Contractors who clean sewers, settling ponds and tanks now drain them or send divers in. They need a remote-controlled underwater tracked dredging robot that drives over the silt, loosens it, pumps it ashore and digs out packed heaps and rubbish that a pump can't take. One operator steers it from the bank by camera. A small crane puts it in and lifts it out by a single hook.

The water is fresh, dirty and full of sand. The robot works whole shifts and is repaired in ordinary workshops. It is a middle-priced machine, built to order. Processes and suppliers are open.

The customer's surface unit is given. It supplies 70 l/min of oil at 125 bar, with relief at 175 bar, through pressure and return hoses with flat-face couplings (ISO 16028, size 19) and a drain hose (size 10). It also supplies 48 V DC. Slurry leaves by a 3 inch hose (ISO 3994).

| Need | Target or limit |
|---|---|
| Yearly volume | 20 |
| Working depth; sealing | 10 m; IP68 |
| Mass in air | at most 750 kg |
| Size when parked, without hoses | at most 2.4 x 1.2 x 1.5 m |
| Average ground pressure in air | at most 25 kPa |
| Travel speed | at least 15 m/min |
| Slurry | 80 m³/h at 15 m head, solids to 38 mm |
| Strip loosened in one pass | at least 500 mm wide, 60 mm below the tracks |
| Digging | 30 kg of wet silt a load, at least 1.4 m ahead of the tracks at floor level |
| Stability | upright facing down a 10° slope, full load at full reach |

**Design reasoning**

**Two jobs, two tools**

The brief asks for a steady flow of loosened silt and for single 30 kg loads lifted well ahead of the tracks. My first thought is one arm that carries the pump. A cutting head with its pump comes to about 125 kg. At 1.4 m ahead of the tracks it hangs 1.55 m beyond the front wheel, so the other 495 kg must have their centre 125 x 1.55 / 495 = 0.39 m behind that wheel. Mid-track is only 0.45 m behind it, the stretched arm pulls the centre forward, and a 10° slope takes another 0.07 m. It would tip. So the pump stays low on a short lifting head, and a light excavator arm does the digging.

**Power and where the valves go**

The pump motor gives 42 N·m at 2,200 rpm, which is 9.7 kW. At 48 V that would be 200 A down the tether, so oil does the work and the 48 V only feeds controls, camera and lamps. Valves on the bank would need two hoses for each of eight functions. I put the valves on board, in a sealed stainless box, and three hoses go down.

Oil is tight. The pump motor takes 23 cm³ x 2,200 = 51 l/min, the auger 12 and both tracks at full speed 11. That makes 74 of the 70 available, so the robot can't drive at full speed while it dredges.

**Tracks**

Bought rubber belts, 180 mm wide with 72 mm pitch, run over wheels 900 mm apart. Each 11-tooth sprocket is bolted to a hub on the keyed shaft of a 250 cm³ orbital motor. At 440 N·m and a pitch radius of 126 mm, each belt pulls 3.5 kN. Together that is 7 kN against a weight of 6.1 kN, so grip gives out before the motors do and a gearbox would add nothing. One turn moves 11 x 72 = 792 mm, and 21.7 rpm gives 17 m/min.

The wheels run on 6204 bearings behind cassette seals rated at 2 bar, twice the pressure at 10 m. Their hubs are pumped full of grease through the axles, which leaves no air to compress. The idler's axle rides in sliders, so an M20 screw tensions the belt without any other bolt being slackened.

**The head**

A 300 mm auger has opposite screws either side of its middle, so both halves feed the pump's inlet. With a pitch of 210 mm at 60 rpm, each half can move up to 50 m³/h, more than the pump needs between them. The motor can't hide inside the core: its flange is 122 mm square and the core's bore 66 mm. A chain would run in sand. So the motor sits in line outside the left end plate, behind a jaw coupling rated at 405 N·m against the motor's 350.

That adds 338 mm of width. I shift the head 70 mm to the right to make room. An auger as wide as the 850 mm tracks would make the head about 1.3 m wide, over the limit. I accept 561 mm over the flights.

Two 50/30 cylinders lift the head. At 125 bar they pull 31.4 kN on a lever of at least 231 mm, or 7.3 kN·m, where the head's weight needs about 0.4. They are far larger than the lift needs, but the stick and bucket cylinders have the same bore and rod. The inlet guard's three windows are 38 mm wide, the largest stone that the pump must pass.

**The arm**

The boom is 1,005 mm from pin to pin, the stick 682, and the lip lies 425 from the bucket's pin. With the stick stretched to its stop, still 20° short of straight, the lip is 2.09 m from the boom's foot.

At full reach the load and the arm's own weight need about 1.5 kN·m at the foot. The 63 mm boom cylinder pushes 39 kN at 125 bar, and its shortest lever is 89 mm, which gives 3.5 kN·m. The stick needs about 0.6 kN·m and has at least 0.9. The bucket has 340 N·m; 30 kg right at the lip would take 125.

The arm post is an 80 x 8 S355 tube. With the boom cylinder at relief it sees about 10 kN·m, and 10,000 / 46.4 cm³ is 216 MPa against a yield of 355. Weld fatigue is still to be worked out.

A slewing arm would need another cylinder, valve and pair of hoses. The tracks can turn the machine, so a stay locks the arm's bracket straight ahead. The bracket hangs on a king pin, so the whole arm comes off without cutting.

**Making twenty a year**

Twenty machines don't pay for castings. Frames, arm and head are laser-cut plate and sawn tube, welded and painted. S355 goes mainly where pins and cylinders load the steel, S235 into most other plate and tube, and 450 HB wear steel on sprockets, lip, side cutters and wear strip. Pin holes are reamed in line after welding. The 25 mm pins are 42CrMo4, and the arm's swinging joints have bronze bushes. Only the auger's flights need a press tool, and each side repeats its own quarter-turn shape five times.

The valve box is 304. Its weakest wall is the 6 mm floor: 1 bar on a 288 mm span gives about 140 MPa if I count no help from the welded edges, against a yield of 210. The manifold's ports stand out through the front wall, so there is no oil pipe inside. A relief valve lets oil out if a valve leaks.

Belts, cylinders, motors, pump, valves, bearings, couplings and fittings are bought.

**Hoses and the order of work**

Each tether hose is clamped to the frame before its coupling, so a side pull never reaches the coupling. Four hoses climb the boom's back. The bucket's pair bows outward at the elbow to give the stick its travel. The slurry hose lies loose in two saddles, so it can follow the head.

The chassis is welded first. Then come wheels, motors and belts, the closed valve box, the head, and the arm from bracket to bucket. The cover goes on last, over four tabs with four screws, and lifts off for service. The boom's foot pin draws out sideways through a window in the lifting mast.

**Check against the brief**

- Volume: 20 a year suits the processes. Price: not costed.
- Depth and sealing: to be tested. The box and wheel seals are sized for 10 m; every cable entry needs a soak test.
- Mass: not yet shown. The design mass is 620 kg with the counterweight; adding up the pieces gives nearer 680 without hoses and oil, against 750, so these must be added and the first machine must be weighed.
- Size: met, about 2.05 x 1.03 x 1.32 m with the arm parked, inside 2.4 x 1.2 x 1.5.
- Average ground pressure: met, 6.1 kN / (2 x 0.18 x 0.9 m²) = 19 kPa, or 21 at 680 kg, of 25 allowed. The centre of mass lies about 190 mm ahead of mid-track, though, so the front of the belts sees around 48 kPa.
- Speed: met, 17 m/min against 15, with the pump off.
- Slurry: the pump is rated for 80 m³/h at 15 m and the guard passes 38 mm. Flow with real silt is to be tested.
- Strip: met in reach, 561 mm over the flights, or 525 without the gap in the middle, and 69 mm below the tracks, against 500 and 60. At that depth the end plates and the motor's lantern also push into uncut silt beside the strip, so the thrust this takes is to be tested. The left belt runs wholly on uncut silt and the right one partly.
- Digging: reach met, 1.6 m ahead of the tracks at floor level against 1.4. The load isn't shown: the bucket holds about 17 litres, so 30 kg is a full load of dense silt; thinner silt must be heaped and may slump. Unless the buyer confirms dense silt, the bucket must be wider.
- Stability: to be tested. I estimate tipping at 17° in air and 14° under water. Without a counterweight it would be 14° and 11°, which is a thin margin, so a 20 kg steel bar, 90 x 50 x 566 mm, is welded to the deck behind the valve box. It moves the loaded machine's centre back 20 x 0.85 / 710 = 0.024 m, worth about 3°.
- Supply: couplings and voltage met. The oil is 4 l/min short if pump, auger and both tracks run at full speed together, so the controller must then slow the tracks. The pump motor needs 115 bar before its own losses, so the drop in hoses and valves must be worked out.
- Single hook: the eye stands almost over the estimated centre of mass with the arm parked; hang the first machine to confirm. The counterweight draws that centre back by some 20 mm, so the eye stands as much further back, 8 mm ahead of the cover, which still lifts off past it.
- Whole shifts: not shown; pump, auger and belts need a wear test in sand. Camera: to be tested in stirred-up silt; if it sees too little, sonar must be added.

Three weak spots remain. A tucked-in bucket can strike the head, and no stop prevents it. The controller only frees the auger and the head's lowering after holding the boom's raising valve open for a full stroke; the rest is up to the operator and the camera. Before release the arm needs angle sensors, so that the controller can stop it short. The bucket hoses bend to an estimated 57 mm radius with the stick right out, too tight for ordinary hose. Bent too tightly they can burst beside a fitter, so both are ordered as compact DN8 hose that its maker rates for 175 bar at a 55 mm radius. That leaves only 2 mm, so before release the bend must be measured on the first arm; if it is tighter than the hose allows, the bow must be longer. And the locked arm must not be used to sweep sideways: 1 kN at the bucket close in puts 10.6 kN in the stay, and at full reach half that side load does the same. Turning the tracks with the bucket dug in loads it too, so its lugs and welds must be worked out for that.

design.py (build123d, millimetres) builds the pieces and their assembly, and ends with product, the parts list, where each made piece names the folder of its shop programs. Its other words: bodies: what moves as one, the first standing still; joins: how the copies of a body hold; joints: a tree, each at 0 in the pose drawn; loops: pins that close a linkage; couples: gears, screws, belts and cables; cables: drawn only; order: each copy with the way it comes from, and how far; show: about six seconds of the product at work; digs: goes into the ground; yearly: how many are made in a year; spec: the ratings, loads, sizes and flows of such a product; drives: what moves each axis; tools: tool points with their payload. Part 1 of 5:

FILE: design.py
"""Underwater tracked dredging robot: rubber tracks, a digging arm, and an auger head with a slurry pump.

x is forward, y the robot's left, z up. Points with two numbers are (x, z) in the side view.
"""
import math
from collections import namedtuple

from build123d import *


Lobe = namedtuple("Lobe", "x z r")  # an outline runs round this centre at radius r
SIDES = (-1, 1)  # right, left

# ---------------------------------------------------------------- tracks
TRACK_Y = 335
BELT_WIDTH, BELT_PITCH, BELT_LINKS = 180, 72, 36
BELT_INNER, BELT_BACK, BELT_OUTER = 116, 138, 154  # radii round the wheels: running face, carcass, lug tips
RIDGE_HEIGHT, RIDGE_Y = 20, (17, 21, 27, 33)  # guide ridge: foot, crest, crest, foot
WINDOW = (36, 22)
LUG = [(-17, 90), (-17, 62), (1, 16), (33, 16), (17, 62), (17, 90)]
SPROCKET, IDLER = (-448, 154), (452, 154)
SPROCKET_TEETH, SPROCKET_TIP, SPROCKET_T = 11, 135, 20
TOOTH_ROOT, TOOTH_TIP = 26, 11
PITCH_RADIUS = SPROCKET_TEETH * BELT_PITCH / (2 * math.pi)
HUB_PILOT, HUB_FLANGE, HUB_BOSS, HUB_BOLTS, HUB_PCD = 70, 128, 60, 6, 100
HUB_STEPS = (23, 35, 58)  # flange from, flange to, length
HUB_Y = TRACK_Y - SPROCKET_T / 2 - HUB_STEPS[1]
HUB_WASHER = (50, 5)
FRAME_W, FRAME_T, FRAME_Z = 110, 6, (68, 235)
FRAME_X = (-300, 480, 536)  # rear end, end of the top, nose
FRAME_IN = FRAME_W / 2 - FRAME_T
FRAME_PLAY, FORK_PLAY = 0.3, 1  # each side in the welded frame: of an axle, whose bolts draw the frame in, and of the sliding fork
SLIDER, SLIDER_PLAY = (30, 26, 8), 1  # carries the idler in the frame's slot, so that no bolt is slackened to tension the belt
SPANNER_WINDOW, REAMER_WAY = (72, 70), 30  # through the frame, to the tension screw and to the head's pivots
IDLER_GAP, IDLER_GAP_X, IDLER_TRAVEL = 36, 325, (-30, 14)
ROLLER_X, ROLLER_Z, TREAD_W = (-129, 38, 205), 92, 32
ROLLER_D = 2 * (ROLLER_Z - BELT_OUTER + BELT_INNER)
WHEEL_HUB_D, WHEEL_HUB_L, WHEEL_BORE = 60, 72, 38
BEARING, BEARING_Z = (20, 47, 14), 11  # 6204; its inner face from the wheel's middle
AXLE_D, SEAT_D = BEARING[0] + 0.01, BEARING[1] - 0.02  # the middles of k6 and N7
SEAL, SEAL_Z, SEAL_TRACK, SEAL_WALL, SEAL_TIGHT = (25, 47, 10), 25.5, 27, 0.8, 0.14  # cassette seal, with the oversize of ISO 6194
FILL_WAY = 5  # in the axle: the hub is pumped full of grease, which leaves no air for the water to press in on
IDLER_T, IDLER_SHOULDER, IDLER_SLOT = 25, 68, (72, 26, 50)  # slots: radius, width, degrees
IDLER_LEAD, IDLER_TIGHT, BOSS_LEAD = 1, 0.09, 1.5  # chamfers and interference of the press fits
FORK_T, FORK_X, FORK_Z, FORK_BRIDGE_T = 8, 276, (142, 228), 12
TENSION_Z, TENSION_LENGTH, BLOCK_X, BLOCK_T = 186, 200, 88, 20  # the screw's head and its lock nut lie behind the keyhole
SKID_X, SKID_T = (-130, 200), 20
SIDE_PLATE_Y, SIDE_PLATE_T = 405, 4
SIDE_PLATE = [(-300, 70, 3), (478, 74, 8), (566, 170, 50), (486, 262, 8), (-300, 262, 3)]
KEYHOLE = [(14, 193, 8), (45, 170, 10), (52, 150, 8), (88, 150, 8), (88, 222, 16), (52, 222, 10), (45, 204, 8)]
SPACER_D = 25
MOTOR_PLATE_T, MOTOR_PLATE_R = 12, 88
RIB_T, RIB_W, RIB_X = 10, 36, (-490, -324, -220)  # two ribs box a motor plate into its frame: tip, where they widen past the sprocket, front end
TRAVEL_PILOT, TRAVEL_BOLTS, TRAVEL_SHAFT, TRAVEL_FLANGE = 100, 93.3, 32, (122, 16)  # orbital motor, square four-bolt flange
TRAVEL_KEY, KEY_SEAT, KEY_WAY = (10, 8, 50), 5, 3.3  # DIN 6885; depths in shaft and hub
TRAVEL_Y = TRACK_Y - FRAME_W / 2 - MOTOR_PLATE_T
TRAVEL_L, TRAVEL_NOSE, TRAVEL_PORTS, TRAVEL_PAD = 175, 18, (98, 146), 60  # behind the flange; its pilot; above the axis

# ---------------------------------------------------------------- chassis
HALF = 425
DECK_X, DECK_Z, DECK_T = (-567, 434), 464, 8
NOTCH_X, NOTCH_Y = 345, (-225, 190)
WING_PLATE_X, WING_INSET = 404, 18  # ahead of the cover the deck plate stands back from the frame's edge
TUBE = (40, 3, 5)  # side, wall, corner radius
BEAM = (60, 4, 7)
POST = (80, 8, 12)
TUBE_Z = DECK_Z - DECK_T - TUBE[0] / 2
BEAM_X, BEAM_Z = (-190, NOTCH_X - TUBE[0] / 2), 170
BEAM_TOP = BEAM_Z + BEAM[0] / 2
LEG_Y = 215
WEB_T, WEB_HALF = 6, 235
WEB_WINDOWS = [(70, 385, 200, 62), (-60, 285, 240, 90), (162, 246, 60, 64)]  # y, z, width, height
HOSE_WINDOW_X, HOSE_WINDOW_Y = (-140, -54), [(-272, -124), (24, 224)]
TAB, TAB_X, TAB_Z = (24, 34, 15), (-515, 120), 477
TAB_PLAY, TAB_LEAD = 1, (6, 12)
MAST_EYE, MAST_Y, MAST_T, MAST_W, MAST_HOLE = Lobe(216, 820, 38), -24, 15, 110, 30  # the one lifting point, above the centre of mass
GUSSET_T, GUSSET_WINDOW = 6, (120, 110)  # ties the arm post to the front of the frame
HANGER_T, HANGER_X, HANGER_HALF, HANGER_Z = 12, -330, 125, 345  # well under the deck, where nothing strikes the couplings
TETHER_Y, TETHER_PITCH = -95, 75  # the three hoses lie in a row
CLAMP, CLAMP_BOLTS, CLAMP_BITE, CLAMP_COVER_T = (30, 70, 48), 45, 0.6, 8  # DIN 3015-2, group 4; bolted shut, its bore is that much under the hose
CLAMP_BAR = (36, 15)  # under the deck's rear tube
GUARD_T, GUARD_Z, GUARD_WINDOW = 6, 330, (130, 64)  # either side of couplings and clamps, with room for a hand
GRIP_AT, GRIP_SLEEVE = (-400, -372), (48, 142)  # of the control cable
LIFT_CLIPS = [(150, -250), (150, -310)]  # under the deck
ANODE, ANODE_AT = (90, 22, 6), [(-340, 110), (90, 90)]  # diameter, height, its steel hub; under the deck
COUNTERWEIGHT, COUNTERWEIGHT_AT = (90, 566, 50), (-508, 80)  # 20 kg, on the deck behind the valve box

# ---------------------------------------------------------------- cover
COVER_T, COVER_BEND = 2.5, 3
COVER_X, TOP_X, TOP_HALF = (-567, 170), (-496, 101), 319
SHOULDER_Z, BROW_Z, TOP_Z = 700, 730, 797
OPENING_Y, OPENING_Z, SILL_Z, SILL_Y = (-400, -25), 722, 483, 405
OPENING_TRIM = (130, 5, 2)  # where the boom's hoses pass: length, legs, wall
ROOF_VENT, ROOF_VENT_IN = 20, 30  # in each corner inside the rail: air out on launching, water out on recovery
RAIL_T, RAIL_H, RAIL_HALF = 3, 108, 317
TRIANGLE, TRIANGLE_CORNER, TRIANGLES, TRIANGLE_Z, TRIANGLE_SHIFT = 42, 9, 6, 51, 11
TIE, TIE_Y, TIE_X = (4.8, 1.2), (-157, 52, 262), (-446, -247)  # cable ties on the rear and the left rail, through triangles that point up
RAIL_CABLE_Z = 895
SADDLE_X, SADDLE_AT, SADDLE_BORE, SADDLE_R, SADDLE_T = (-260, -470), (415, 826), 110, 67, 5
SADDLE_MOUTH, TRIM_T = 108, 3  # degrees left open at the top
SHELF, SHELF_Z = (56, 12), 900
SENSOR_Y, CAMERA_Y = -188, 255
CAMERA_TILT, CAMERA_PAN = 36, -22  # down and to the right, at the auger and the bucket
GROMMET_HOLE, GROMMET_SLOT, GROMMET_AT = 25, 21, (GRIP_AT[1], 480)  # open below, so that the cover lifts off the cables
GROMMET_SPREAD = 4.8  # of the three cables, from its middle

# ---------------------------------------------------------------- valve box, all
BOX_X, BOX_HALF, BOX_Z, BOX_T = (-450, -150), 308, (482, 685), 6
BOX_FOOT, BOX_FOOT_BOLTS = 48, 130
RIM_W, RIM_T, RIM_STOCK, LID_T, LID_PITCH = 34, 10, 2, 8, (7, 3)  # the stock is faced off after welding
CORD, GROOVE, GROOVE_OUT, GROOVE_R = 4, (5.2, 3.1), 9, 16
LID_SCREW_OUT = 24
PORT_Z, PORT_PITCH = (566, 628), 50
PORT_Y = {use: PORT_PITCH * (k - 5) for k, use in enumerate(("right lift", "left lift", "tether", "bucket", "stick", "boom", "pump", "right track", "left track", "auger"))}
LARGE_PORTS, ARM_PORTS = ("tether", "pump"), ("bucket", "stick", "boom")
PORT_PAD, PAD_PROUD, PAD_PLAY = (490, 102, 10), 6, 1  # the manifold's ports stand out through a window in the front wall, so the box holds no pipe or union
MANIFOLD_T, MANIFOLD_RIM, BANK_SEAL_OUT, BANK_BOLT_OUT, BANK_TAP = 36, 28, 22, 11, 17  # from the pad's edge: its seal runs outside its blind bolt holes
VALVE, COIL, BANK_SOCKET = (46, 72, 56), (40, 48), (40, 48, 24)  # on the manifold's back
TETHER_SOCKET_Y, GLAND_Y, RELIEF_Y, GLAND_Z = -200, (-120, -80), 200, 590
GLAND_THREAD, RELIEF_THREAD = 16, 25  # both x 1.5
STANDOFF = (12, 16)
BOARD, BOARD_AT, BOARD_HOLES = (110, 200, 2.4), (-375, 40), (98, 188)
CONVERTER_AT, CONVERTER_HOLES = (-375, -200), 110
PROBE_AT = (-375, 215)
PLUGS = {"tether": (-44, -66), "converter": (-8, -88), "sensor": (-44, -26), "camera": (-44, 14), "probe": (-8, 90), "coils": (42, 0)}  # on the board
FLOOR_Z = BOX_Z[0] + BOX_T

# ---------------------------------------------------------------- pins and bosses
PIN, PIN_PLAY, PIN_HEAD, PIN_THREAD, PIN_TAIL, PIN_RELIEF = 25, 0.08, (35, 5), 20, 15, (17.7, 2.65)
PIN_FLAT, PIN_FLAT_TURN, PIN_STOP = 13.5, -90, (6, 20)  # a bar welded beside the flat of its head keeps a pin from turning
BUSH, BUSH_L, BUSH_TIGHT, BUSH_CLOSES = 32, 25, 0.08, 0.06  # its bore closes by that much when it is pressed in
BOSS_D, WELD_GAP = 45, 0.3
COLLAR = (46, 10)
FLAG_T, FLAG_ARM, FLAG_PROUD = 6, 36, 3
CHEEK_T, CLEVIS_GAP = 10, 26
CLEVIS_W = CLEVIS_GAP + 2 * CHEEK_T
PIVOT_GAP = 28  # the head enters two clevises at once, as welded
PIVOT_W = PIVOT_GAP + 2 * CHEEK_T
LUG_REACH, LUG_R, LUG_TAIL = 34, 25, (16, 15)

# ---------------------------------------------------------------- arm
ARM_Y = -175
FOOT_PIN, BOOM_RAM = (232, 652), [(322, 512), (725, 982)]
ELBOW_PIN, STICK_RAM = (1112, 1138), [(580, 1076), (1208, 1280)]
WRIST_PIN, BUCKET_RAM = (1251, 470), [(1325, 1066), (1385, 540)]
LINK_PIN, EAR_PIN = (1248, 560), (1308, 408)
ARM_PLATE, ARM_WEB, WEB_BEND = 6, 5, 10
BRACKET_IN, BOOM_IN, STICK_IN, FORK_IN = 51, 43, 34, 43  # half the room between side plates
DOUBLER_T, LINK_T, LINK_W, LINK_BOW = 4, 10, (52, 50), (18, 32)
JOINT_HALF = FORK_IN + LINK_T + COLLAR[1]
KING_X, POST_X, POST_TOP = 100, 20, 642
KING_REACH, KING_R, KING_T, KING_PLAY, KING_TOP, KING_FLAG_TURN = 40, 32, 15, 2, 635, 125
BRACKET_Z, BRACKET_BACK_Z = (476, 686), 648
BRACKET = [(140, BRACKET_Z[0], 3), Lobe(*BOOM_RAM[0], 36), (258, 692, 34), (140, BRACKET_Z[1], 3)]
STAY_PIN, STAY_Z, STAY_T = (165, -322), 543, 25
DIAPHRAGM_L, DIAPHRAGM_SNIPE = 110, 10
SWING_EAR = [(238, -236), (150, -236), (165, -275, 30), Lobe(*STAY_PIN, 30), (250, -350, 70)]
BOOM = [Lobe(*FOOT_PIN, 48), (690, 922, 900), Lobe(*ELBOW_PIN, 37), (880, 1106, 900), (676, 1070, 120), (618, 1100, 70), (556, 1112, 36), (503, 1000, 80)]
BOOM_TOP = [(1050, 1140), (548, 1020), (238, 690)]  # sunk between the sides at the foot, which gives the hoses their bend
BOOM_BOTTOM = [(280, 642), (444, 784), (690, 1016), (900, 1040), (1052, 1092)]
DOUBLER_L, DOUBLER_TURN, GUIDE_X = 105, 17, 790
HOSE_EYE, HOSE_EYE_SEAT, HOSE_EYE_RUN = (27, 37), (4, 20), 182  # bore, outside; its middle inside and above the right side's edge; down from the boom's knee
STICK = [Lobe(*WRIST_PIN, 37), (1280, 950, 150), Lobe(*BUCKET_RAM[0], 31), (1268, 1190, 250), Lobe(*STICK_RAM[1], 37), (1152, 1204, 110), Lobe(*ELBOW_PIN, 33), (1153, 1005, 300)]
STICK_FRONT = [(1283, 505), (1276, 930), (1290, 1125), (1240, 1225)]
STICK_REAR = [(1126, 1086), (1159, 1003), (1216, 505)]
CLIP_AT, CLIP_TURN = (1186, 1212), -12
FLAG_TURN = {FOOT_PIN: -110, BOOM_RAM[0]: 100, BOOM_RAM[1]: 20, STICK_RAM[0]: -30, STICK_RAM[1]: -60, BUCKET_RAM[0]: 200}

# ---------------------------------------------------------------- bucket
BUCKET_HALF, BUCKET_T, CUTTER_T = 180, 4, 5
HEEL, HEEL_R, FLOOR_SLOPE = (1222, 256), 117, 7
FLOOR_L, LIP, LIP_BEVEL, LIP_LAP = 218, (112, 10), 25, 25  # floor: from the heel's tangent to the tip
TOP_TUBE, TOP_TUBE_D, TOP_TUBE_WALL = (1230, 376), 70, 4
MOUTH, MOUTH_TIP = (1117, 267, 900), (1004, 132)
CUTTER_SEAM, CUTTER_HOLES = [(1103, 129), (1275, 360)], [(1091, 214), (1050, 153), (1095, 165)]
STRIP, STRIP_ANGLE, STRIP_HOLES = (28, 4), -4, (13, 12, 26)  # plug-weld holes: count, diameter, pitch

# ---------------------------------------------------------------- auger head
HEAD_Y, HEAD_HALF, HEAD_PLATE_T = -70, 311, 12
LIFT_CHEEK_T = CLEVIS_W - CLEVIS_GAP - HEAD_PLATE_T
HEAD_PIVOT = (BEAM_X[1] + BEAM[0] / 2 + LUG_REACH, 178)
LIFT_RAM = [(DECK_X[1] + LUG_REACH, TUBE_Z), (772, 462)]
LIFT_Y = [HEAD_Y + s * (HEAD_HALF - CLEVIS_GAP / 2) for s in SIDES]
CROSS_TUBE, CROSS_TUBE_D, CROSS_TUBE_WALL = (835, 470), 60, 10
SOCKET_D, SOCKET_WALL, SOCKET_L = 55, 3, (16, 74)
SOCKET_Y, SOCKET_TURN = 283, 0
GUARD_ROD, GUARD_ROD_D, ROD_TAP = (862, 429), 18, (28, 20)  # drilled, tapped
VENT, CROSS_HOLE = 8, 12.2
END_PLATE, END_PLATE_R = [(834, 254), (850, 320)], 132
HEAD_ARM_Y, HEAD_ARM_T = (-200, 165), 10
HEAD_CLIPS, HEAD_CLIP_TURN = [(531, 280), (554, 252)], 40  # of the auger's hoses, on the left arm
HEAD_ARM = [Lobe(*HEAD_PIVOT, 31), (696, 160, 15), (696, 305, 120), (748, 400, 120), (832, 446), (822, 496)]
AUGER, AUGER_R, AUGER_PITCH, FLIGHT_T = (855, 262), 150, 210, 5
FLIGHT_TIP, FLIGHT_GAP, FLIGHT_SPAN, FLIGHTS = 74, 18, 90, 5
CORE_D, CORE_WALL, CORE_HALF = 76.1, 5, 300
PLUG_L, STUB_D, STUB_L, CROSS_BOLT_Y, CROSS_BOLT_TURN = 62, 35, 128, 268, 130
STUB_Y = CORE_HALF - PLUG_L + 2
UCF_SIDE, UCF_BOLTS, UCF_FLANGE, UCF_TURN = 117, 92, 16, -30  # UCF207
AUGER_MOTOR_L, AUGER_NOSE, AUGER_KEY = 168, 8, (10, 8, 45)  # flange and shaft as on a travel motor; DIN 6885
JAW_HUB, JAW_D, JAW_ROOM, JAW_PLAY = (70, 27, 45), 80, 24, 3  # jaw coupling size 38; a hub's neck, the neck's length, its own length
JAWS, JAW_ROOT, JAW_HALF, SPIDER_BORE, JAW_GRUB = 4, 24, 11, 38, 15  # on each hub; the half width is in degrees
JAW_FROM, SHAFT_PAST = 46, 4  # the coupling begins so far outside the end plate; the shafts reach past their hubs
LANTERN, LANTERN_T, LANTERN_SIDE, SEAT_T = (140, 110), 5, 150, 12  # holds the motor and guards the coupling, open to the rear
LANTERN_FOOT, LANTERN_BOLTS, LANTERN_HOLE = (216, 10), (90, 184), 14  # wide holes: it is bolted tight once the coupling has centred it
PUMP_AT, PUMP_Z, PUMP_H, PUMP_BOLTS, PUMP_MOTOR_BOLTS = (575, -35), 186, 284, (90, 170), 80  # motor flange ISO 7653
CRADLE_X, CRADLE_T, INLET_D = (450, 696), 8, 100
DUCT_X, DUCT, DUCT_T = 505, (138, 60), 3
INLET_GUARD_T, INLET_WINDOW, INLET_BAR = 6, 38, 6
OUTLET, OUTLET_FLANGE, OUTLET_BOLTS = (628, 90, 260), (96, 10), 72
OUTLET_RISE, OUTLET_TURN = 22, 14  # up and forward, clear of the left track at full depth
NECK_GUARD, NECK_GUARD_X, NECK_GUARD_Y, NECK_GUARD_BOLT = (110, 120, 6), 686, 68, (70, 228)
GASKET_T, GASKET_FREE = 2, 2.5  # squeezed, and as cut
PIPE_D, PIPE_WALL, PIPE_BEND = 76.1, 3, 63  # DN65
OUTLET_PIPE_L, BEND_TURN, CAMLOCK_L = 330, 204, 100
PUMP_FLANGE, PUMP_MOTOR_BEND, PUMP_MOTOR_KNEE, PUMP_MOTOR_PORTS = 20, 25, 62, 90

# ---------------------------------------------------------------- hydraulics
Ram = namedtuple("Ram", "bore rod tube end closed stroke base_eye rod_eye")  # end: of the barrel, from the base pin
BOOM_CYLINDER = Ram(63, 35, 76, 408, 508, 220, 2 * BRACKET_IN - 2, 2 * BOOM_IN - 2)
STICK_CYLINDER = Ram(50, 30, 60, 386, 428, 266, 2 * BOOM_IN - 2, 2 * STICK_IN - 2)
BUCKET_CYLINDER = Ram(50, 30, 60, 380, 428, 190, 2 * STICK_IN - 2, 32)
LIFT_CYLINDER = Ram(50, 30, 60, 236, 278, 133, CLEVIS_GAP - 1, CLEVIS_GAP - 1)
EYE_D, NECK, CHAMBER, GLAND_L = 50, 30, 42, 39
# Ports: along the barrel, degrees round it from the top, height of the seat above the axis.
BOOM_PORTS = [(92, 180, 80), (136, 180, 80)]
STICK_PORTS = [(56, 36, 42), (338, -90, 44)]
BUCKET_PORTS = [(70, 0, 48), (330, 0, 48)]
LIFT_PORTS = [(54, 0, 44), (188, 0, 44)]
Fitting = namedtuple("Fitting", "thread pitch deep hexagon rise reach hose")
SMALL = Fitting(16.7, 1.337, 14, 22, 22, 64, 15)  # G3/8
MEDIUM = Fitting(21, 1.814, 14, 27, 24, 64, 15)  # G1/2
LARGE = Fitting(26.4, 1.814, 16, 32, 30, 80, 23)  # G3/4
LONG_SMALL, LONG_LARGE = SMALL._replace(rise=54), LARGE._replace(rise=70)  # the box's upper row reaches over its lower one
LOCK_VALVE, LOCK_VALVE_PITCH, LOCK_VALVE_TURNS = (72, 84, 32), 44, (20, 20, 0)
SLURRY_HOSE_D, CABLE_D = 88, 7  # 3 inch spiral hose, ISO 3994
TETHER_D = 9  # the control cable has six cores: 2 x 1.5 mm2, and a screened pair each for bus and video

# ---------------------------------------------------------------- screws
HEXAGON = {6: (10, 4), 8: (13, 5.3), 10: (16, 6.4), 12: (18, 7.5), 20: (30, 12.5)}  # across flats, head height
CAP = {4: (7, 3), 5: (8.5, 4), 6: (10, 5), 10: (16, 8), 12: (18, 10)}  # head, key
PILOT_PLAY = 0.8  # of a spigot in a laser-cut hole
CLEAR = {4: 4.5, 5: 5.5, 6: 6.6, 8: 9, 10: 11, 12: 13.5}
UP = (Align.CENTER, Align.CENTER, Align.MIN)
DOWN = (Align.CENTER, Align.CENTER, Align.MAX)


# ================================================================ drawing helpers
def polar(at, length, degrees):
    return (at[0] + length * math.cos(math.radians(degrees)), at[1] + length * math.sin(math.radians(degrees)))


def slope(a, b):
    return math.degrees(math.atan2(b[1] - a[1], b[0] - a[0]))


def rel(point, origin):
    return (point[0] - origin[0], point[1] - origin[1])


def contour(nodes, origin=(0, 0)):
    """A face through corners (x, y) or (x, y, fillet) and round Lobes, anticlockwise."""
    spots = [rel(n, origin) for n in nodes]
    radii = [n.r if isinstance(n, Lobe) else 0 for n in nodes]
    runs = []
    for a, b, ra, rb in zip(spots, spots[1:] + spots[:1], radii, radii[1:] + radii[:1]):
        heading = slope(a, b) - math.degrees(math.asin((rb - ra) / math.dist(a, b)))
        runs.append([polar(a, ra, heading - 90), polar(b, rb, heading - 90), heading])
    arcs = []
    for k, node in enumerate(nodes):
        before, after = runs[k - 1], runs[k]
        turn = (after[2] - before[2] + 180) % 360 - 180
        if isinstance(node, Lobe):
            arcs.append((before[1], polar(spots[k], node.r, before[2] - 90 + turn % 360 / 2), after[0]))
        elif len(node) > 2:
            back = node[2] * math.tan(math.radians(abs(turn) / 2))
            before[1], after[0] = polar(spots[k], -back, before[2]), polar(spots[k], back, after[2])
            sag = node[2] * (1 / math.cos(math.radians(turn / 2)) - 1)
            arcs.append((before[1], polar(spots[k], sag, before[2] + turn / 2 + math.copysign(90, turn)), after[0]))
    with BuildSketch() as sketch:
        with BuildLine():
            for start, end, _ in runs:
                Line(start, end)
            for arc in arcs:
                ThreePointArc(*arc)
        make_face()
    return sketch.sketch


def holes(d, spots, origin=(0, 0)):
    """Round holes in the sketch that is being drawn."""
    with Locations(*[rel(spot, origin) for spot in spots]):
        Circle(d / 2, mode=Mode.SUBTRACT)


def grid(a, b):
    return [(i * a / 2, j * b / 2) for i in SIDES for j in SIDES]


def turned(profile):
    """A solid of revolution about z from (diameter, z) corners."""
    with BuildPart() as part:
        with BuildSketch(Plane.XZ):
            Polygon(*[(d / 2, z) for d, z in profile], align=None)
        revolve(axis=Axis.Z)
    return part.part


def ring_profile(bore, d, length, lead=0.5, edge=0.5):
    return [(bore + 2 * lead, 0), (d - 2 * edge, 0), (d, edge), (d, length - edge), (d - 2 * edge, length), (bore + 2 * lead, length), (bore, length - lead), (bore, lead)]


def ring(bore, d, length):
    with BuildPart() as part:
        with BuildSketch():
            Circle(d / 2)
            Circle(bore / 2, mode=Mode.SUBTRACT)
        extrude(amount=length)
    return part.part


def square_tube(section, length, mitres=(0, 0)):
    """Along z from 0. A mitre of 45 leaves the side toward -x longest."""
    side, wall, corner = section
    with BuildPart() as tube:
        with BuildSketch(Plane.XY.offset(-side)):
            RectangleRounded(side, side, corner)
            RectangleRounded(side - 2 * wall, side - 2 * wall, corner - wall, mode=Mode.SUBTRACT)
        extrude(amount=length + 2 * side)
        split(bisect_by=Plane((0, 0, 0), z_dir=(-math.tan(math.radians(mitres[0])), 0, 1)), keep=Keep.TOP)
        split(bisect_by=Plane((0, 0, length), z_dir=(math.tan(math.radians(mitres[1])), 0, 1)), keep=Keep.BOTTOM)
    return tube.part


class Fold:
    """The section of a bent sheet: corners (x, z) of one face, with the metal to the left of the way they run."""

    def __init__(self, corners, thickness, radius):
        self.corners, self.t = corners, thickness
        self.headings = [slope(a, b) for a, b in zip(corners, corners[1:])]
        self.angles = [(b - a + 180) % 360 - 180 for a, b in zip(self.headings, self.headings[1:])]
        self.radius = radius
        self.k = 0.38 if radius <= thickness else 0.43 if radius <= 3 * thickness else 0.5
        self.setbacks = [0, *[(radius + thickness * (a > 0)) * math.tan(math.radians(abs(a) / 2)) for a in self.angles], 0]
        self.flats, run = [], 0  # where each flat begins and ends in the blank
        for k, (a, b) in enumerate(zip(corners, corners[1:])):
            self.flats.append((run, run + math.dist(a, b) - self.setbacks[k] - self.setbacks[k + 1]))
            if k < len(self.angles):
                run = self.flats[-1][1] + math.radians(abs(self.angles[k])) * (radius + self.k * thickness)
        self.length = self.flats[-1][1]

    def along(self, k, distance):
        """Where a point of flat k, so far from its first corner, lies in the blank."""
        return self.flats[k][0] - self.setbacks[k] + distance

    def plane(self, k):
        """The blank's plane as flat k lies in the piece."""
        x, z = polar(self.corners[k], -self.along(k, 0), self.headings[k])
        c, s = polar((0, 0), 1, self.headings[k])
        return Plane((x, 0, z), x_dir=(c, 0, s), z_dir=(-s, 0, c))

    def strip(self, width):
        with BuildSketch() as blank:
            Rectangle(self.length, width, align=(Align.MIN, Align.CENTER))
        return blank.sketch

    def bend(self, blank):
        """The blank, folded."""
        between = lambda a, b: (blank & Face.make_rect(b - a, 3000, Plane(((a + b) / 2, 0, 0)))).faces()
        flats = [(self.plane(k), between(*span)) for k, span in enumerate(self.flats)]
        bends = [between(a[1], b[0]) for a, b in zip(self.flats, self.flats[1:])]
        with BuildPart() as sheet:
            for plane, faces in flats:
                for face in faces:
                    extrude(plane * face, amount=self.t, dir=plane.z_dir)
            for (plane, _), (_, end), angle, faces in zip(flats, self.flats, self.angles, bends):
                centre = plane.from_local_coords((end, 0, self.radius + self.t if angle > 0 else -self.radius))
                for box in (face.bounding_box() for face in faces):
                    edge = Face.make_rect(box.size.Y, self.t, Plane((end, box.center().Y, self.t / 2), x_dir=(0, 1, 0), z_dir=(1, 0, 0)))
                    revolve(plane * edge, axis=Axis(centre, (0, -math.copysign(1, angle), 0)), revolution_arc=abs(angle))
        return sheet.part


# ================================================================ standard parts
def hexagon(across, height, z=0):
    with BuildPart() as prism:
        with Locations((0, 0, z)):
            Cylinder(0.578 * across, height, align=UP)
        chamfer(prism.edges().filter_by(GeomType.CIRCLE), 0.06 * across)
        with BuildSketch(Plane.XY.offset(z)):
            RegularPolygon(across / 2, 6, major_radius=False)
        extrude(amount=height, mode=Mode.INTERSECT)
    return prism.part


def make_hex_bolt(d, length):
    with BuildPart() as bolt:
        Cylinder(d / 2, length, align=DOWN)
        chamfer(bolt.edges().group_by(Axis.Z)[0], 0.6)
        add(hexagon(*HEXAGON[d]))
    return bolt.part


def make_cap_screw(d, length):
    head, key = CAP[d]
    with BuildPart() as screw:
        Cylinder(d / 2, length, align=DOWN)
        Cylinder(head / 2, d, align=UP)
        chamfer(screw.edges().group_by(Axis.Z)[0] + screw.edges().group_by(Axis.Z)[-1], 0.5)
        with BuildSketch(Plane.XY.offset(d)):
            RegularPolygon(key / 2, 6, major_radius=False)
        extrude(amount=-0.55 * d, mode=Mode.SUBTRACT)
    return screw.part


def make_button_screw():
    with BuildPart() as screw:
        add(turned([(0, -12), (6.8, -12), (8, -11.4), (8, 0), (14, 0), (14, 0.7), (12.7, 1.8), (9.8, 3.3), (5.8, 4.4), (0, 4.4)]))
        with BuildSketch(Plane.XY.offset(4.4)):
            RegularPolygon(2.5, 6, major_radius=False)
        extrude(amount=-2.6, mode=Mode.SUBTRACT)
    return screw.part


def make_grub_screw():
    with BuildPart() as screw:
        add(turned([(0, -8), (6.8, -8), (8, -7.4), (8, 0), (0, 0)]))
        with BuildSketch():
            RegularPolygon(2, 6, major_radius=False)
        extrude(amount=-3.1, mode=Mode.SUBTRACT)
    return screw.part


def make_nut(d, height, collar=0):
    with BuildPart() as nut:
        add(hexagon(HEXAGON[d][0], height))
        if collar:
            with Locations((0, 0, height)):
                Cone(0.47 * HEXAGON[d][0], 0.4 * HEXAGON[d][0], collar, align=UP)
        Cylinder(d / 2, 4 * height, mode=Mode.SUBTRACT)
    return nut.part


def make_key(width, height, length):
    with BuildPart() as key:
        with BuildSketch():
            SlotOverall(length, width)
        extrude(amount=height)
    return key.part


def keyway(seat, key):
    """In the shaft that is being built."""
    with BuildSketch() as outline:
        SlotOverall(key[2], key[0])
    extrude(seat * outline.sketch, amount=key[1], mode=Mode.SUBTRACT)


def make_grease_nipple():
    with BuildPart() as nipple:
        add(turned([(0, -5.5), (8.8, -5.5), (10, -4.9), (10, 0), (6, 3), (4.9, 4.4), (4.9, 5.8), (6.5, 6.8), (6.5, 7.9), (3.2, 10.5), (0, 10.5)]))
        add(hexagon(11, 3))
    return nipple.part


def make_bearing_inner():
    return turned(ring_profile(BEARING[0], 28.6, BEARING[2], 0.6, 0.3))


def make_bearing_outer():
    return turned(ring_profile(28.7, BEARING[1], BEARING[2], 0.3, 0.6))


def make_seal_case():
    """The half of a cassette seal that turns with the hub, and carries the lips."""
    outer, w = SEAL[1] + SEAL_TIGHT, SEAL[2]
    inner = outer - 2 * SEAL_WALL
    return turned([(SEAL_TRACK + 0.1, 0), (outer - 1.5, 0), (outer, 0.7), (outer, w), (inner, w), (inner, SEAL_WALL), (SEAL_TRACK + 4, SEAL_WALL), (SEAL_TRACK + 4, w - 3), (SEAL_TRACK + 0.1, w - 3)])


def make_seal_sleeve():
    """The half that stands on the axle: the lips' hardened track, and a flinger that keeps the sand off them."""
    (d, outer, w), bore = SEAL, SEAL[0] - SEAL_TIGHT
    return turned([(d + 1, 0), (SEAL_TRACK, 0), (SEAL_TRACK, w - SEAL_WALL), (outer - 2, w - SEAL_WALL), (outer - 2, w), (d + 1, w), (bore, w - 0.5), (bore, 0.5)])


def make_hose_elbow(size):
    """Its stud swivels and screws down z while the elbow is held; the hose leaves along +x."""
    side = Plane.YZ.shift_origin((0, 0, size.rise))
    with BuildPart() as elbow:
        Cylinder(size.thread / 2, size.deep, align=DOWN)
        add(hexagon(size.hexagon, 8))
        Cylinder(size.thread / 2, size.rise, align=UP)
        with Locations((0, 0, size.rise)):
            Sphere(size.thread / 2 + 1)
        with Locations(side):
            Cylinder(size.hose / 2 - 1, size.reach, align=UP)
            add(hexagon(size.hexagon - 3, 14, size.thread * 0.8))  # swivel nut
        with Locations(side.offset(size.reach)):
            Cylinder(size.hose / 2 + 2, size.reach / 2, align=DOWN)  # crimped ferrule
        with Locations(side):
            Cylinder(size.hose / 4, size.reach, align=UP, mode=Mode.SUBTRACT)
        with Locations((0, 0, size.rise + size.hose / 4 + 0.5)):
            Cylinder(size.hose / 4 + 0.3, size.rise + 30, align=DOWN, mode=Mode.SUBTRACT)
    return elbow.part


def make_hose_end():
    with BuildPart() as end:
        Cylinder(SMALL.thread / 2, SMALL.deep, align=DOWN)
        add(hexagon(SMALL.hexagon, 8))
        Cylinder(SMALL.hose / 2 - 1, SMALL.reach, align=UP)
        add(hexagon(SMALL.hexagon - 3, 14, 13))
        with Locations((0, 0, SMALL.reach)):
            Cylinder(SMALL.hose / 2 + 2, SMALL.reach / 2, align=DOWN)
        Cylinder(SMALL.hose / 4, 200, mode=Mode.SUBTRACT)
    return end.part


def swivel_length(size):
    return size.reach - 20


def make_swivel_end(size):
    """Its nut goes over a stud that points to +z."""
    with BuildPart() as end:
        add(hexagon(size.hexagon - 3 * (size is SMALL), size.deep + 2))
        Cylinder(size.hose / 2 - 1, swivel_length(size), align=UP)
        with Locations((0, 0, swivel_length(size))):
            Cylinder(size.hose / 2 + 2, size.reach * 0.4, align=DOWN)
        Cylinder(size.thread / 2, size.deep - 1, align=UP, mode=Mode.SUBTRACT)
        Cylinder(size.hose / 4, 200, mode=Mode.SUBTRACT)
    return end.part


NIPPLE_Z, FERRULE_D = (-32, 10), SMALL.hose + 4  # its hose end and its stud, from the clip


def make_hose_nipple():
    """Joins a hose of the boom to one of the stick; a clip holds its ferrule."""
    (back, stud_at), bore = NIPPLE_Z, SMALL.hose / 2
    tip = stud_at + SMALL.deep - 2
    return turned([(bore, back), (FERRULE_D, back), (FERRULE_D, stud_at - 2), (SMALL.hose, stud_at - 2), (SMALL.hose, stud_at), (SMALL.thread, stud_at), (SMALL.thread, tip), (bore, tip)])


def coupling_length(size):
    return size.reach + 40


def make_quick_coupling(size):
    """Both halves, mated. Its stud screws through the hanger; the surface hose leaves along +z."""
    sleeve, nut = size.hexagon * 1.4, size.reach - 14
    with BuildPart() as coupling:
        Cylinder(size.thread / 2, HANGER_T + size.deep, align=DOWN)
        add(hexagon(size.hexagon, 10))
        add(turned([(0, 10), (size.thread, 10), (size.thread, 18), (sleeve - 3, 18), (sleeve, 20), (sleeve, nut - 20), (sleeve - 6, nut - 16), (sleeve - 6, nut), (0, nut)]))
        add(hexagon(size.hexagon, 14, nut))
        with Locations((0, 0, coupling_length(size))):
            Cylinder(size.hose / 2 + 2, 40, align=DOWN)
        Cylinder(size.hose / 4, 300, mode=Mode.SUBTRACT)
    return coupling.part


def clamp_face():
    with BuildSketch() as face:
        RectangleRounded(*CLAMP[:2], 3)
        holes(CLEAR[10], [(0, side * CLAMP_BOLTS / 2) for side in SIDES])
    return face.sketch


def make_clamp_half(size):
    """The hose runs along x through the origin; both mouths are flared."""
    width, _, height = CLAMP
    mouth = [(size.hose - CLAMP_BITE, width / 2 - 3), (size.hose + 4, width / 2), (0, width / 2)]
    with BuildPart() as half:
        extrude(clamp_face(), amount=height / 2)
        with Locations(Plane.YZ):
            add(turned([(d, -z) for d, z in mouth[::-1]] + mouth), mode=Mode.SUBTRACT)
    return half.part


def make_clamp_cover():
    with BuildPart() as cover:
        extrude(clamp_face(), amount=CLAMP_COVER_T)
    return cover.part


def clip_eye(d):
    """Where a line of that diameter lies in its P-clip, from the screw."""
    return d / 2 + 9.5, d / 2 + 3


def make_clip(d):
    """A rubber-lined P-clip; its screw is at the origin and the line runs along x."""
    eye = clip_eye(d)
    with BuildPart() as clip:
        with BuildSketch(Plane.YZ):
            with Locations(eye):
                Circle(eye[1])
            with Locations((-7.5, 0)):
                Rectangle(eye[0] + 8, 2, align=(Align.MIN, Align.MIN))
            holes(d, [eye])
        extrude(amount=7.5, both=True)
        Cylinder(CLEAR[5] / 2, 6, mode=Mode.SUBTRACT)
    return clip.part


def make_cable_grip():
    """A mesh sleeve that draws tight on the cable, which runs along -x; its eye is at the origin."""
    height = GRIP_Z - DECK_Z
    sleeve = height - TETHER_D / 2
    with BuildPart() as grip:
        with BuildSketch(Plane.XZ):
            Polygon((-7, 0), (-7, 3), (-GRIP_SLEEVE[0] - 6, sleeve - 0.1), (-GRIP_SLEEVE[0] - 6, sleeve - 2.5), (-12, 0), align=None)
        extrude(amount=2.5, both=True)
        add(ring(CLEAR[8], 17, 3))
        with Locations(Plane.YZ.shift_origin((0, 0, height)).offset(-GRIP_SLEEVE[1])):
            add(ring(TETHER_D, TETHER_D + 3, GRIP_SLEEVE[1] - GRIP_SLEEVE[0]))
    return grip.part


def make_cable_tie():
    """Round the rail's top bar, whose inner face is x = 0, and the cable that lies against it."""
    low, high = TRIANGLE_Z - TRIANGLE_SHIFT + TRIANGLE - TRIANGLE_CORNER - 0.5, RAIL_H
    loop = [(-RAIL_T, low), (0, low), Lobe(CABLE_D / 2, RAIL_CABLE_Z - TOP_Z, CABLE_D / 2), (0, high), (-RAIL_T, high)]
    with BuildPart() as tie:
        with BuildSketch():
            offset(contour(loop), TIE[1])
            with Locations((4.5, high - 1)):
                Rectangle(5, 5)  # its head
            add(contour(loop), mode=Mode.SUBTRACT)
        extrude(amount=TIE[0] / 2, both=True)
    return tie.part


def make_anode():
    d, height, hub = ANODE
    return turned([(CLEAR[8], 0), (d, 0), (d - 4, height - 6), (d - 20, height), (32, height), (28, hub), (CLEAR[8], hub)])


def make_cord_ring(path):
    """Round a groove's middle line; it hugs the inner wall."""
    with BuildSketch() as line:
        RectangleRounded(*[v - GROOVE[0] + CORD for v in path], GROOVE_R - (GROOVE[0] - CORD) / 2)
    wire = line.sketch.wire()
    with BuildPart() as seal:
        with BuildSketch(Plane(wire @ 0, z_dir=wire % 0)):
            Circle(CORD / 2)
        sweep(path=wire)
    return seal.part


def cord_groove(path):
    with BuildSketch() as groove:
        RectangleRounded(*[v + GROOVE[0] for v in path], GROOVE_R + GROOVE[0] / 2)
        RectangleRounded(*[v - GROOVE[0] for v in path], GROOVE_R - GROOVE[0] / 2, mode=Mode.SUBTRACT)
    return groove.sketch


def make_cable_gland():
    with BuildPart() as gland:
        add(turned([(0, -8), (16, -8), (16, 0), (18, 0), (18, 19), (12, 24), (0, 24)]))
        add(hexagon(20, 5))
        add(hexagon(20, 9, 7))
        Cylinder(CABLE_D / 2 + 0.2, 60, mode=Mode.SUBTRACT)
    return gland.part


TETHER_SOCKET_L = 18


def make_tether_socket():
    with BuildPart() as socket:
        Cylinder(GLAND_THREAD / 2, 8, align=DOWN)
        add(hexagon(24, 7))
        Cylinder(11, TETHER_SOCKET_L, align=UP)
        with Locations((0, 0, TETHER_SOCKET_L)):
            Cylinder(8, 10, align=DOWN, mode=Mode.SUBTRACT)
    return socket.part


def make_relief_valve():
    with BuildPart() as valve:
        add(turned([(16, -10), (RELIEF_THREAD, -10), (RELIEF_THREAD, 0), (28, 0), (28, 22), (24, 26), (0, 26), (0, 2), (16, 2)]))
        add(hexagon(32, 8))
        with Locations(Plane.YZ.shift_origin((0, 0, 16))):
            Cylinder(4.5, 30, mode=Mode.SUBTRACT)
    return valve.part


def make_grommet():
    return turned([(19, -COVER_T - 2), (27, -COVER_T - 2), (29, -COVER_T), (GROMMET_HOLE, -COVER_T), (GROMMET_HOLE, 0), (31, 0), (30, 2), (19, 2)])


def port(place, size=SMALL):
    """A tapped oil port under that place, in the part that is being built."""
    with Locations(place):
        Cylinder(size.thread / 2, size.deep + 1, align=DOWN, mode=Mode.SUBTRACT)


# ================================================================ hydraulic cylinders
def ram_port(at):
    x, turn, height = at
    return Pos(x, 0, 0) * Rot(turn, 0, 0) * Pos(0, 0, height)


def ram_eye(ram, x, width, way):
    with BuildPart() as eye:
        with Locations(Pos(x, 0, 0) * Rot(90, 0, 0)):
            Cylinder(EYE_D / 2, width)
        chamfer(eye.edges().filter_by(GeomType.CIRCLE), 1)
        with Locations((x + way * (NECK / 2 + 4), 0, 0)):
            Box(NECK - 6, min(width - 3, 36), 34)
        with Locations(Pos(x, 0, 0) * Rot(180 * (ram is BOOM_CYLINDER), 0, 0) * Pos(0, 0, EYE_D / 2 - 1)):
            add(make_grease_nipple())
        with Locations(Pos(x, 0, 0) * Rot(90, 0, 0)):
            Cylinder(PIN / 2 + 0.03, width, mode=Mode.SUBTRACT)
    return eye.part


def make_barrel(ram, ports):
    """The base pin lies along y at the origin; the rod points to +x."""
    gland = ram.end - GLAND_L
    wall = [(0, NECK), (ram.tube - 8, NECK), (ram.tube, NECK + 4), (ram.tube, ram.end - 9), (ram.tube - 2, ram.end - 8), (ram.tube, ram.end - 7), (ram.tube, ram.end - 2), (ram.tube - 4, ram.end), (0, ram.end)]
    room = [(0, CHAMBER), (ram.bore, CHAMBER), (ram.bore, gland), (ram.rod + 0.1, gland), (ram.rod + 0.1, ram.end), (0, ram.end)]
    with BuildPart() as barrel:
        with Locations(Plane.YZ):
            add(turned(wall))
        add(ram_eye(ram, 0, ram.base_eye, 1))
        if ram is BOOM_CYLINDER:  # its holding valve, and the steel pipe to the rod side
            with Locations((114, 0, -57)):
                Box(74, 48, 46)
            with Locations(Plane.YZ.shift_origin((0, 0, -50)).offset(140)):
                Cylinder(7, gland - 150, align=UP)
            with Locations((gland - 10, 0, -30)):
                Cylinder(13, 30, align=DOWN)
        else:
            for at in ports:
                with Locations(ram_port(at)):
                    Cylinder(11.5, at[2] - 10, align=DOWN)
        for at in ports:
            port(ram_port(at))
        with Locations(Plane.YZ):
            add(turned(room), mode=Mode.SUBTRACT)
    return barrel.part


def make_rod(ram):
    """With its piston, drawn closed."""
    piston = ram.end - GLAND_L - ram.stroke
    with BuildPart() as rod:
        with Locations(Plane.YZ):
            add(turned([(0, CHAMBER), (ram.bore - 0.1, CHAMBER), (ram.bore - 0.1, piston), (ram.rod, piston), (ram.rod, ram.closed - NECK + 1), (0, ram.closed - NECK + 1)]))
    return rod.part


def make_rod_eye(ram):
    with BuildPart() as eye:
        add(ram_eye(ram, ram.closed, ram.rod_eye, -1))
        split(bisect_by=Plane.YZ.offset(ram.closed - NECK + 1), keep=Keep.TOP)
    return eye.part


LOCK_VALVE_PORTS = [Location(Plane((x, LOCK_VALVE[1] - 18, LOCK_VALVE[2] / 2), x_dir=(0, 0, -1), z_dir=(0, 1, 0))) for x in (-LOCK_VALVE_PITCH / 2, LOCK_VALVE_PITCH / 2)] + [Pos(0, 6, LOCK_VALVE[2]) * Rot(0, 0, 90)]


def make_lock_valve():
    """Its banjo stud screws into the lift cylinder's base port."""
    with BuildPart() as valve:
        with Locations((0, LOCK_VALVE[1] / 2 - 18, 0)):
            Box(*LOCK_VALVE, align=UP)
        chamfer(valve.edges(), 1.5)
        Cylinder(SMALL.thread / 2, SMALL.deep, align=DOWN)
        with Locations(*[Plane((s * LOCK_VALVE[0] / 2, 34, LOCK_VALVE[2] / 2), z_dir=(s, 0, 0)) for s in SIDES]):
            add(hexagon(19, 7))  # the two check cartridges
        for place in LOCK_VALVE_PORTS:
            port(place)
    return valve.part


# ================================================================ tracks
def belt_place(s):
    """A place on the belt's back, s along the pitch line from the sprocket's top; z points outward."""
    wrap, run = math.pi * PITCH_RADIUS, IDLER[0] - SPROCKET[0]
    far, s = divmod(s, wrap + run)
    x, turn = -run / 2 + max(s - wrap, 0), math.degrees(min(s, wrap) / PITCH_RADIUS)
    return Rot(0, 180 * far, 0) * Pos(x, 0, 0) * Rot(0, -turn, 0) * Pos(0, 0, BELT_BACK)


def make_belt():
    run = IDLER[0] - SPROCKET[0]
    links = [k * BELT_PITCH for k in range(BELT_LINKS)]
    lugs = []
    for side in SIDES:
        with BuildPart() as lug:
            with BuildSketch(Plane.XY.offset(-8)):
                Polygon(*[(x - 8, side * min(y, BELT_WIDTH / 2 - 2)) for x, y in LUG][::-side], align=None)
            extrude(amount=BELT_OUTER - BELT_BACK + 8, dir=(0, 0, 1))
        lugs += [belt_place(s + (side > 0) * BELT_PITCH / 2) * lug.part for s in links]
    with BuildPart() as belt:
        with BuildSketch(Plane.XZ):
            SlotCenterToCenter(run, 2 * BELT_BACK)
            SlotCenterToCenter(run, 2 * BELT_INNER, mode=Mode.SUBTRACT)
        extrude(amount=BELT_WIDTH / 2, both=True)
        chamfer(belt.edges().group_by(Axis.Y)[0] + belt.edges().group_by(Axis.Y)[-1], 1.5)
        for side in SIDES:  # guide ridges
            ridge = [(side * y, z) for y, z in zip(RIDGE_Y, (BELT_INNER, BELT_INNER - RIDGE_HEIGHT, BELT_INNER - RIDGE_HEIGHT, BELT_INNER))]
            for end in SIDES:
                section = Face(Wire.make_polygon([(end * run / 2, y, end * z) for y, z in ridge]))
                extrude(section, amount=run, dir=(-end, 0, 0))
                revolve(section, axis=Axis((end * run / 2, 0, 0), (0, 1, 0)), revolution_arc=180)
        add(lugs)
        with BuildSketch(Plane.XZ):
            SlotCenterToCenter(run, 2 * BELT_OUTER + 0.02)
        extrude(amount=BELT_WIDTH, both=True, mode=Mode.INTERSECT)
        with Locations(*[belt_place(s) * Pos(0, 0, -12) for s in links]):
            Box(*WINDOW, 26, mode=Mode.SUBTRACT)
    return belt.part


def make_frame_side():
    (rear, top, nose), (low, high) = FRAME_X, FRAME_Z
    with BuildPart() as side:
        with BuildSketch():
            add(contour([(rear, low, 5), (top, low), (nose, IDLER[1] - 25, 15), (nose, IDLER[1] + 25, 15), (top, high), (rear, high)]))
            holes(CLEAR[12], [(x, ROLLER_Z) for x in ROLLER_X])
            with Locations((IDLER[0] + sum(IDLER_TRAVEL) / 2, IDLER[1])):
                RectangleRounded(IDLER_TRAVEL[1] - IDLER_TRAVEL[0] + SLIDER[0], SLIDER[1] + SLIDER_PLAY, 3, mode=Mode.SUBTRACT)
            with Locations((BLOCK_X - SPANNER_WINDOW[0] / 2, TENSION_Z)):
                RectangleRounded(*SPANNER_WINDOW, 8, mode=Mode.SUBTRACT)
            holes(REAMER_WAY, [HEAD_PIVOT])
        extrude(amount=FRAME_T)
    return side.part

def make_frame_top():
    with BuildPart() as top:
        with BuildSketch():
            with Locations((RIB_X[2], 0)):
                Rectangle(FRAME_X[1] - RIB_X[2], 2 * FRAME_IN, align=(Align.MIN, Align.CENTER))
            with Locations((FRAME_X[1], 0)):
                SlotOverall(2 * (FRAME_X[1] - IDLER_GAP_X), IDLER_GAP, mode=Mode.SUBTRACT)
        extrude(amount=FRAME_T)
    return top.part


def make_motor_plate():
    frame, tail = FRAME_X[0] - SPROCKET[0], BEAM_X[0] - BEAM[0] / 2 - SPROCKET[0]
    with BuildPart() as plate:
        with BuildSketch():
            add(contour([Lobe(0, 0, MOTOR_PLATE_R), (frame, -MOTOR_PLATE_R, 30), (tail, -62, 5), (tail, 62, 5), (frame, MOTOR_PLATE_R, 30)]))
            holes(TRAVEL_PILOT + PILOT_PLAY, [(0, 0)])
            holes(12, grid(TRAVEL_BOLTS, TRAVEL_BOLTS))
        extrude(amount=MOTOR_PLATE_T)
    return plate.part


def make_motor_rib():
    """Its edge y = 0 is welded along the motor plate, its tongue between the frame's sides."""
    (tip, flare, front), rear, far = RIB_X, FRAME_X[0], FRAME_W - FRAME_T
    with BuildPart() as rib:
        with BuildSketch():
            add(contour([(tip, 0), (rear, 0), (rear, FRAME_T), (front, FRAME_T), (front, far), (rear, far), (flare, RIB_W, 25), (SPROCKET[0], RIB_W, 30), (tip, RIB_T)], (SPROCKET[0], 0)))
        extrude(amount=RIB_T)
    return rib.part


def make_skid():
    length, height = SKID_X[1] - SKID_X[0], IDLER[1] + BELT_INNER - FRAME_Z[1] - 0.5
    with BuildPart() as skid:
        with BuildSketch():
            add(contour([(0, 0), (length, 0), (length, 12), (length - 60, height, 80), (60, height, 80), (0, 12)]))
        extrude(amount=SKID_T)
    return skid.part


def make_screw_block():
    top = FRAME_Z[1] - FRAME_T - TENSION_Z
    with BuildPart() as block:
        with BuildSketch():
            add(contour([(-FRAME_IN, -32), (FRAME_IN, -32), (FRAME_IN, top - 12), (FRAME_IN - 12, top), (12 - FRAME_IN, top), (-FRAME_IN, top - 12)]))
            holes(20, [(0, 0)])
        extrude(amount=BLOCK_T)
    return block.part


def make_fork_bar():
    with BuildPart() as bar:
        with BuildSketch():
            add(contour([(FORK_X, FORK_Z[0]), Lobe(*IDLER, 24), (FORK_X, FORK_Z[1])], IDLER))
            holes(CLEAR[12], [(0, 0)])
        extrude(amount=FORK_T)
    return bar.part


def make_fork_bridge():
    with BuildPart() as bridge:
        with BuildSketch():
            RectangleRounded(2 * FRAME_IN - 6, FORK_Z[1] - FORK_Z[0], 3)
        extrude(amount=FORK_BRIDGE_T)
    return bridge.part


def make_idler_slider():
    with BuildPart() as slider:
        with BuildSketch():
            RectangleRounded(*SLIDER[:2], 3)
            holes(CLEAR[12], [(0, 0)])
        extrude(amount=SLIDER[2])
    return slider.part


def wheel_bore():
    """Both bearing seats, from +z to -z."""
    half = [(BEARING[1] + 2, WHEEL_HUB_L / 2), (SEAT_D, WHEEL_HUB_L / 2 - 1), (SEAT_D, BEARING_Z), (WHEEL_BORE, BEARING_Z)]
    return half + [(d, -z) for d, z in half[::-1]]


def roller_profile():
    half = [(ROLLER_D, TREAD_W / 2 - 2), (ROLLER_D - 4, TREAD_W / 2), (WHEEL_HUB_D, TREAD_W / 2), (WHEEL_HUB_D, WHEEL_HUB_L / 2 - 1), (WHEEL_HUB_D - 2, WHEEL_HUB_L / 2)]
    return [(d, -z) for d, z in half[::-1]] + half + wheel_bore()


def make_roller():
    return turned(roller_profile())


def idler_hub_profile():
    end, seat = WHEEL_HUB_L / 2, IDLER_T / 2
    return [(WHEEL_HUB_D - 2, -end), (WHEEL_HUB_D, 1 - end), (WHEEL_HUB_D, -seat - 6), (IDLER_SHOULDER, -seat - 6), (IDLER_SHOULDER, -seat), (WHEEL_HUB_D + IDLER_TIGHT, -seat), (WHEEL_HUB_D + IDLER_TIGHT, seat),
            (WHEEL_HUB_D - 1, seat + 2), (WHEEL_HUB_D - 1, end - 1), (WHEEL_HUB_D - 3, end)] + wheel_bore()


def make_idler_hub():
    return turned(idler_hub_profile())


def make_idler():
    radius, width, span = IDLER_SLOT
    with BuildPart() as idler:
        with BuildSketch():
            Circle(BELT_INNER)
            holes(WHEEL_HUB_D, [(0, 0)])
            for turn in range(20, 360, 90):
                SlotArc(Edge.make_circle(radius, start_angle=turn, end_angle=turn + span), width, mode=Mode.SUBTRACT)
        extrude(amount=IDLER_T)
        chamfer([edge for edge in idler.edges().filter_by(GeomType.CIRCLE) if abs(edge.radius - WHEEL_HUB_D / 2) < 0.01], IDLER_LEAD)
    return idler.part


def axle_profile(half):
    """Tapped M12 at both ends."""
    end = [(AXLE_D, half - 1), (BEARING[0] - 2, half), (12, half), (12, half - 24), (10.2, half - 24), (10.2, half - 30), (0, half - 33)]
    return [(d, -z) for d, z in end[::-1]] + end


def make_axle(half):
    """The hub is filled from the end at +z, which faces the robot's middle; its bolt shuts the way."""
    with BuildPart() as axle:
        add(turned(axle_profile(half)))
        add(turned([(0, -4.5), (FILL_WAY, -3), (FILL_WAY, half), (0, half)]), mode=Mode.SUBTRACT)
        with Locations(Plane.YZ):
            Cylinder(GREASE_CROSS / 2, AXLE_D + 2, mode=Mode.SUBTRACT)
    return axle.part


def sleeve_profile(half):
    """It carries the seal; retaining compound holds it on the axle and shuts the gap."""
    return ring_profile(AXLE_D + 0.05, SEAL[0], half - BEARING_Z - BEARING[2] - 0.2, 0.3, 0.6)


def make_sleeve(half):
    return turned(sleeve_profile(half))


def make_side_plate():
    with BuildPart() as plate:
        with BuildSketch():
            add(contour(SIDE_PLATE, (0, ROLLER_Z)))
            add(contour(KEYHOLE, (0, ROLLER_Z)), mode=Mode.SUBTRACT)
            holes(CLEAR[12], [(x, 0) for x in ROLLER_X[::2]])
        extrude(amount=SIDE_PLATE_T)
    return plate.part


SPACER_PROFILE = ring_profile(13, SPACER_D, SIDE_PLATE_Y - SIDE_PLATE_T - TRACK_Y - FRAME_W / 2)


def make_plate_spacer():
    return turned(SPACER_PROFILE)


HUB_SPOTS = [polar((0, 0), HUB_PCD / 2, k * 360 / HUB_BOLTS) for k in range(HUB_BOLTS)]


def make_sprocket():
    with BuildPart() as sprocket:
        with BuildSketch():
            Circle(BELT_INNER)
            with PolarLocations(0, SPROCKET_TEETH, start_angle=90):
                add(contour([(BELT_INNER - 6, -TOOTH_ROOT / 2 - 2), (SPROCKET_TIP, -TOOTH_TIP / 2, 4), (SPROCKET_TIP, TOOTH_TIP / 2, 4), (BELT_INNER - 6, TOOTH_ROOT / 2 + 2)]))
            holes(HUB_PILOT + PILOT_PLAY, [(0, 0)])
            holes(CLEAR[10], HUB_SPOTS)
        extrude(amount=SPROCKET_T)
    return sprocket.part


HUB_PROFILE = [(TRAVEL_SHAFT + 2, 0), (HUB_BOSS - 2, 0), (HUB_BOSS, 1), (HUB_BOSS, HUB_STEPS[0]), (HUB_FLANGE, HUB_STEPS[0]), (HUB_FLANGE, HUB_STEPS[1]), (HUB_PILOT - 0.1, HUB_STEPS[1]),
               (HUB_PILOT - 0.1, HUB_STEPS[2] - 1), (HUB_PILOT - 2, HUB_STEPS[2]), (TRAVEL_SHAFT + 2, HUB_STEPS[2]), (TRAVEL_SHAFT, HUB_STEPS[2] - 1), (TRAVEL_SHAFT, 1)]
HUB_KEYWAY = (TRAVEL_KEY[0], TRAVEL_SHAFT / 2 + KEY_WAY)


def make_sprocket_hub():
    with BuildPart() as hub:
        add(turned(HUB_PROFILE))
        with BuildSketch():
            Rectangle(HUB_KEYWAY[1], HUB_KEYWAY[0], align=(Align.MIN, Align.CENTER))
            with Locations(*HUB_SPOTS):
                Circle(5)
        extrude(amount=HUB_STEPS[2], mode=Mode.SUBTRACT)
    return hub.part


def make_hub_washer():
    return ring(CLEAR[12], *HUB_WASHER)


def travel_port(k):
    return Location(Plane((0, TRAVEL_PAD, -TRAVEL_PORTS[k]), x_dir=(1, 0, 0), z_dir=(0, 1, 0)))


def make_orbital_motor(length, nose):
    """The flange's face is z = 0 and the shaft points to +z; the valve pad is toward +y."""
    with BuildPart() as motor:
        with BuildSketch():
            RectangleRounded(TRAVEL_FLANGE[0], TRAVEL_FLANGE[0], 14)
            holes(CLEAR[12], grid(TRAVEL_BOLTS, TRAVEL_BOLTS))
        extrude(amount=-TRAVEL_FLANGE[1])
        add(turned([(0, -length), (84, -length), (96, 6 - length), (96, -84), (102, -84), (102, -50), (92, -50), (92, 0), (TRAVEL_PILOT - 0.1, 0), (TRAVEL_PILOT - 0.1, nose - 3), (TRAVEL_PILOT - 4, nose), (0, nose)]))
        with Locations((0, TRAVEL_PAD / 2, -sum(TRAVEL_PORTS) / 2)):
            Box(56, TRAVEL_PAD, 80)
        for k in range(2):
            port(travel_port(k), MEDIUM)
        add(turned([(0, -70), (42.1, -70), (42.1, -20), (56.1, -20), (56.1, 0.1), (42.1, 0.1), (42.1, nose), (0, nose)]), mode=Mode.SUBTRACT)
    return motor.part


MOTOR_JOURNAL = [(0, -69.9), (42, -69.9), (42, -19.9), (56, -19.9), (56, 0), (42, 0)]  # the shaft inside an orbital motor
TRAVEL_SHOULDER = HUB_Y - TRAVEL_Y
TRAVEL_END = TRAVEL_SHOULDER + HUB_STEPS[2] - 1.5
TRAVEL_KEY_SEAT = Plane((TRAVEL_SHAFT / 2 - KEY_SEAT, 0, TRAVEL_SHOULDER + 28), x_dir=(0, 0, 1), z_dir=(1, 0, 0))


def make_travel_shaft():
    with BuildPart() as shaft:
        add(turned([*MOTOR_JOURNAL, (42, TRAVEL_SHOULDER), (TRAVEL_SHAFT - 0.02, TRAVEL_SHOULDER), (TRAVEL_SHAFT - 0.02, TRAVEL_END - 1),
                    (TRAVEL_SHAFT - 2, TRAVEL_END), (12, TRAVEL_END), (12, TRAVEL_END - 24), (0, TRAVEL_END - 24)]))
        keyway(TRAVEL_KEY_SEAT, TRAVEL_KEY)
    return shaft.part


# ================================================================ chassis
CROSSBEAM_L, SPINE_L, LEG_L, POST_L = 2 * TRACK_Y - FRAME_W, BEAM_X[1] - BEAM_X[0] - BEAM[0], TUBE_Z - TUBE[0] / 2 - BEAM_TOP, POST_TOP - BEAM_TOP
DECK_SIDE_L, DECK_REAR_L, DECK_CROSS_L = DECK_X[1] - DECK_X[0] - TUBE[0], 2 * HALF - TUBE[0], 2 * HALF - 2 * TUBE[0]
WING_L = [HALF - TUBE[0] / 2 - abs(y) for y in NOTCH_Y]
CROSS_REAR = BEAM_X[1] - TUBE[0] / 2  # the rear face of the deck's front cross tube


def make_crossbeam():
    return square_tube(BEAM, CROSSBEAM_L)


def make_spine():
    return square_tube(BEAM, SPINE_L)


def make_deck_leg():
    return square_tube(TUBE, LEG_L)
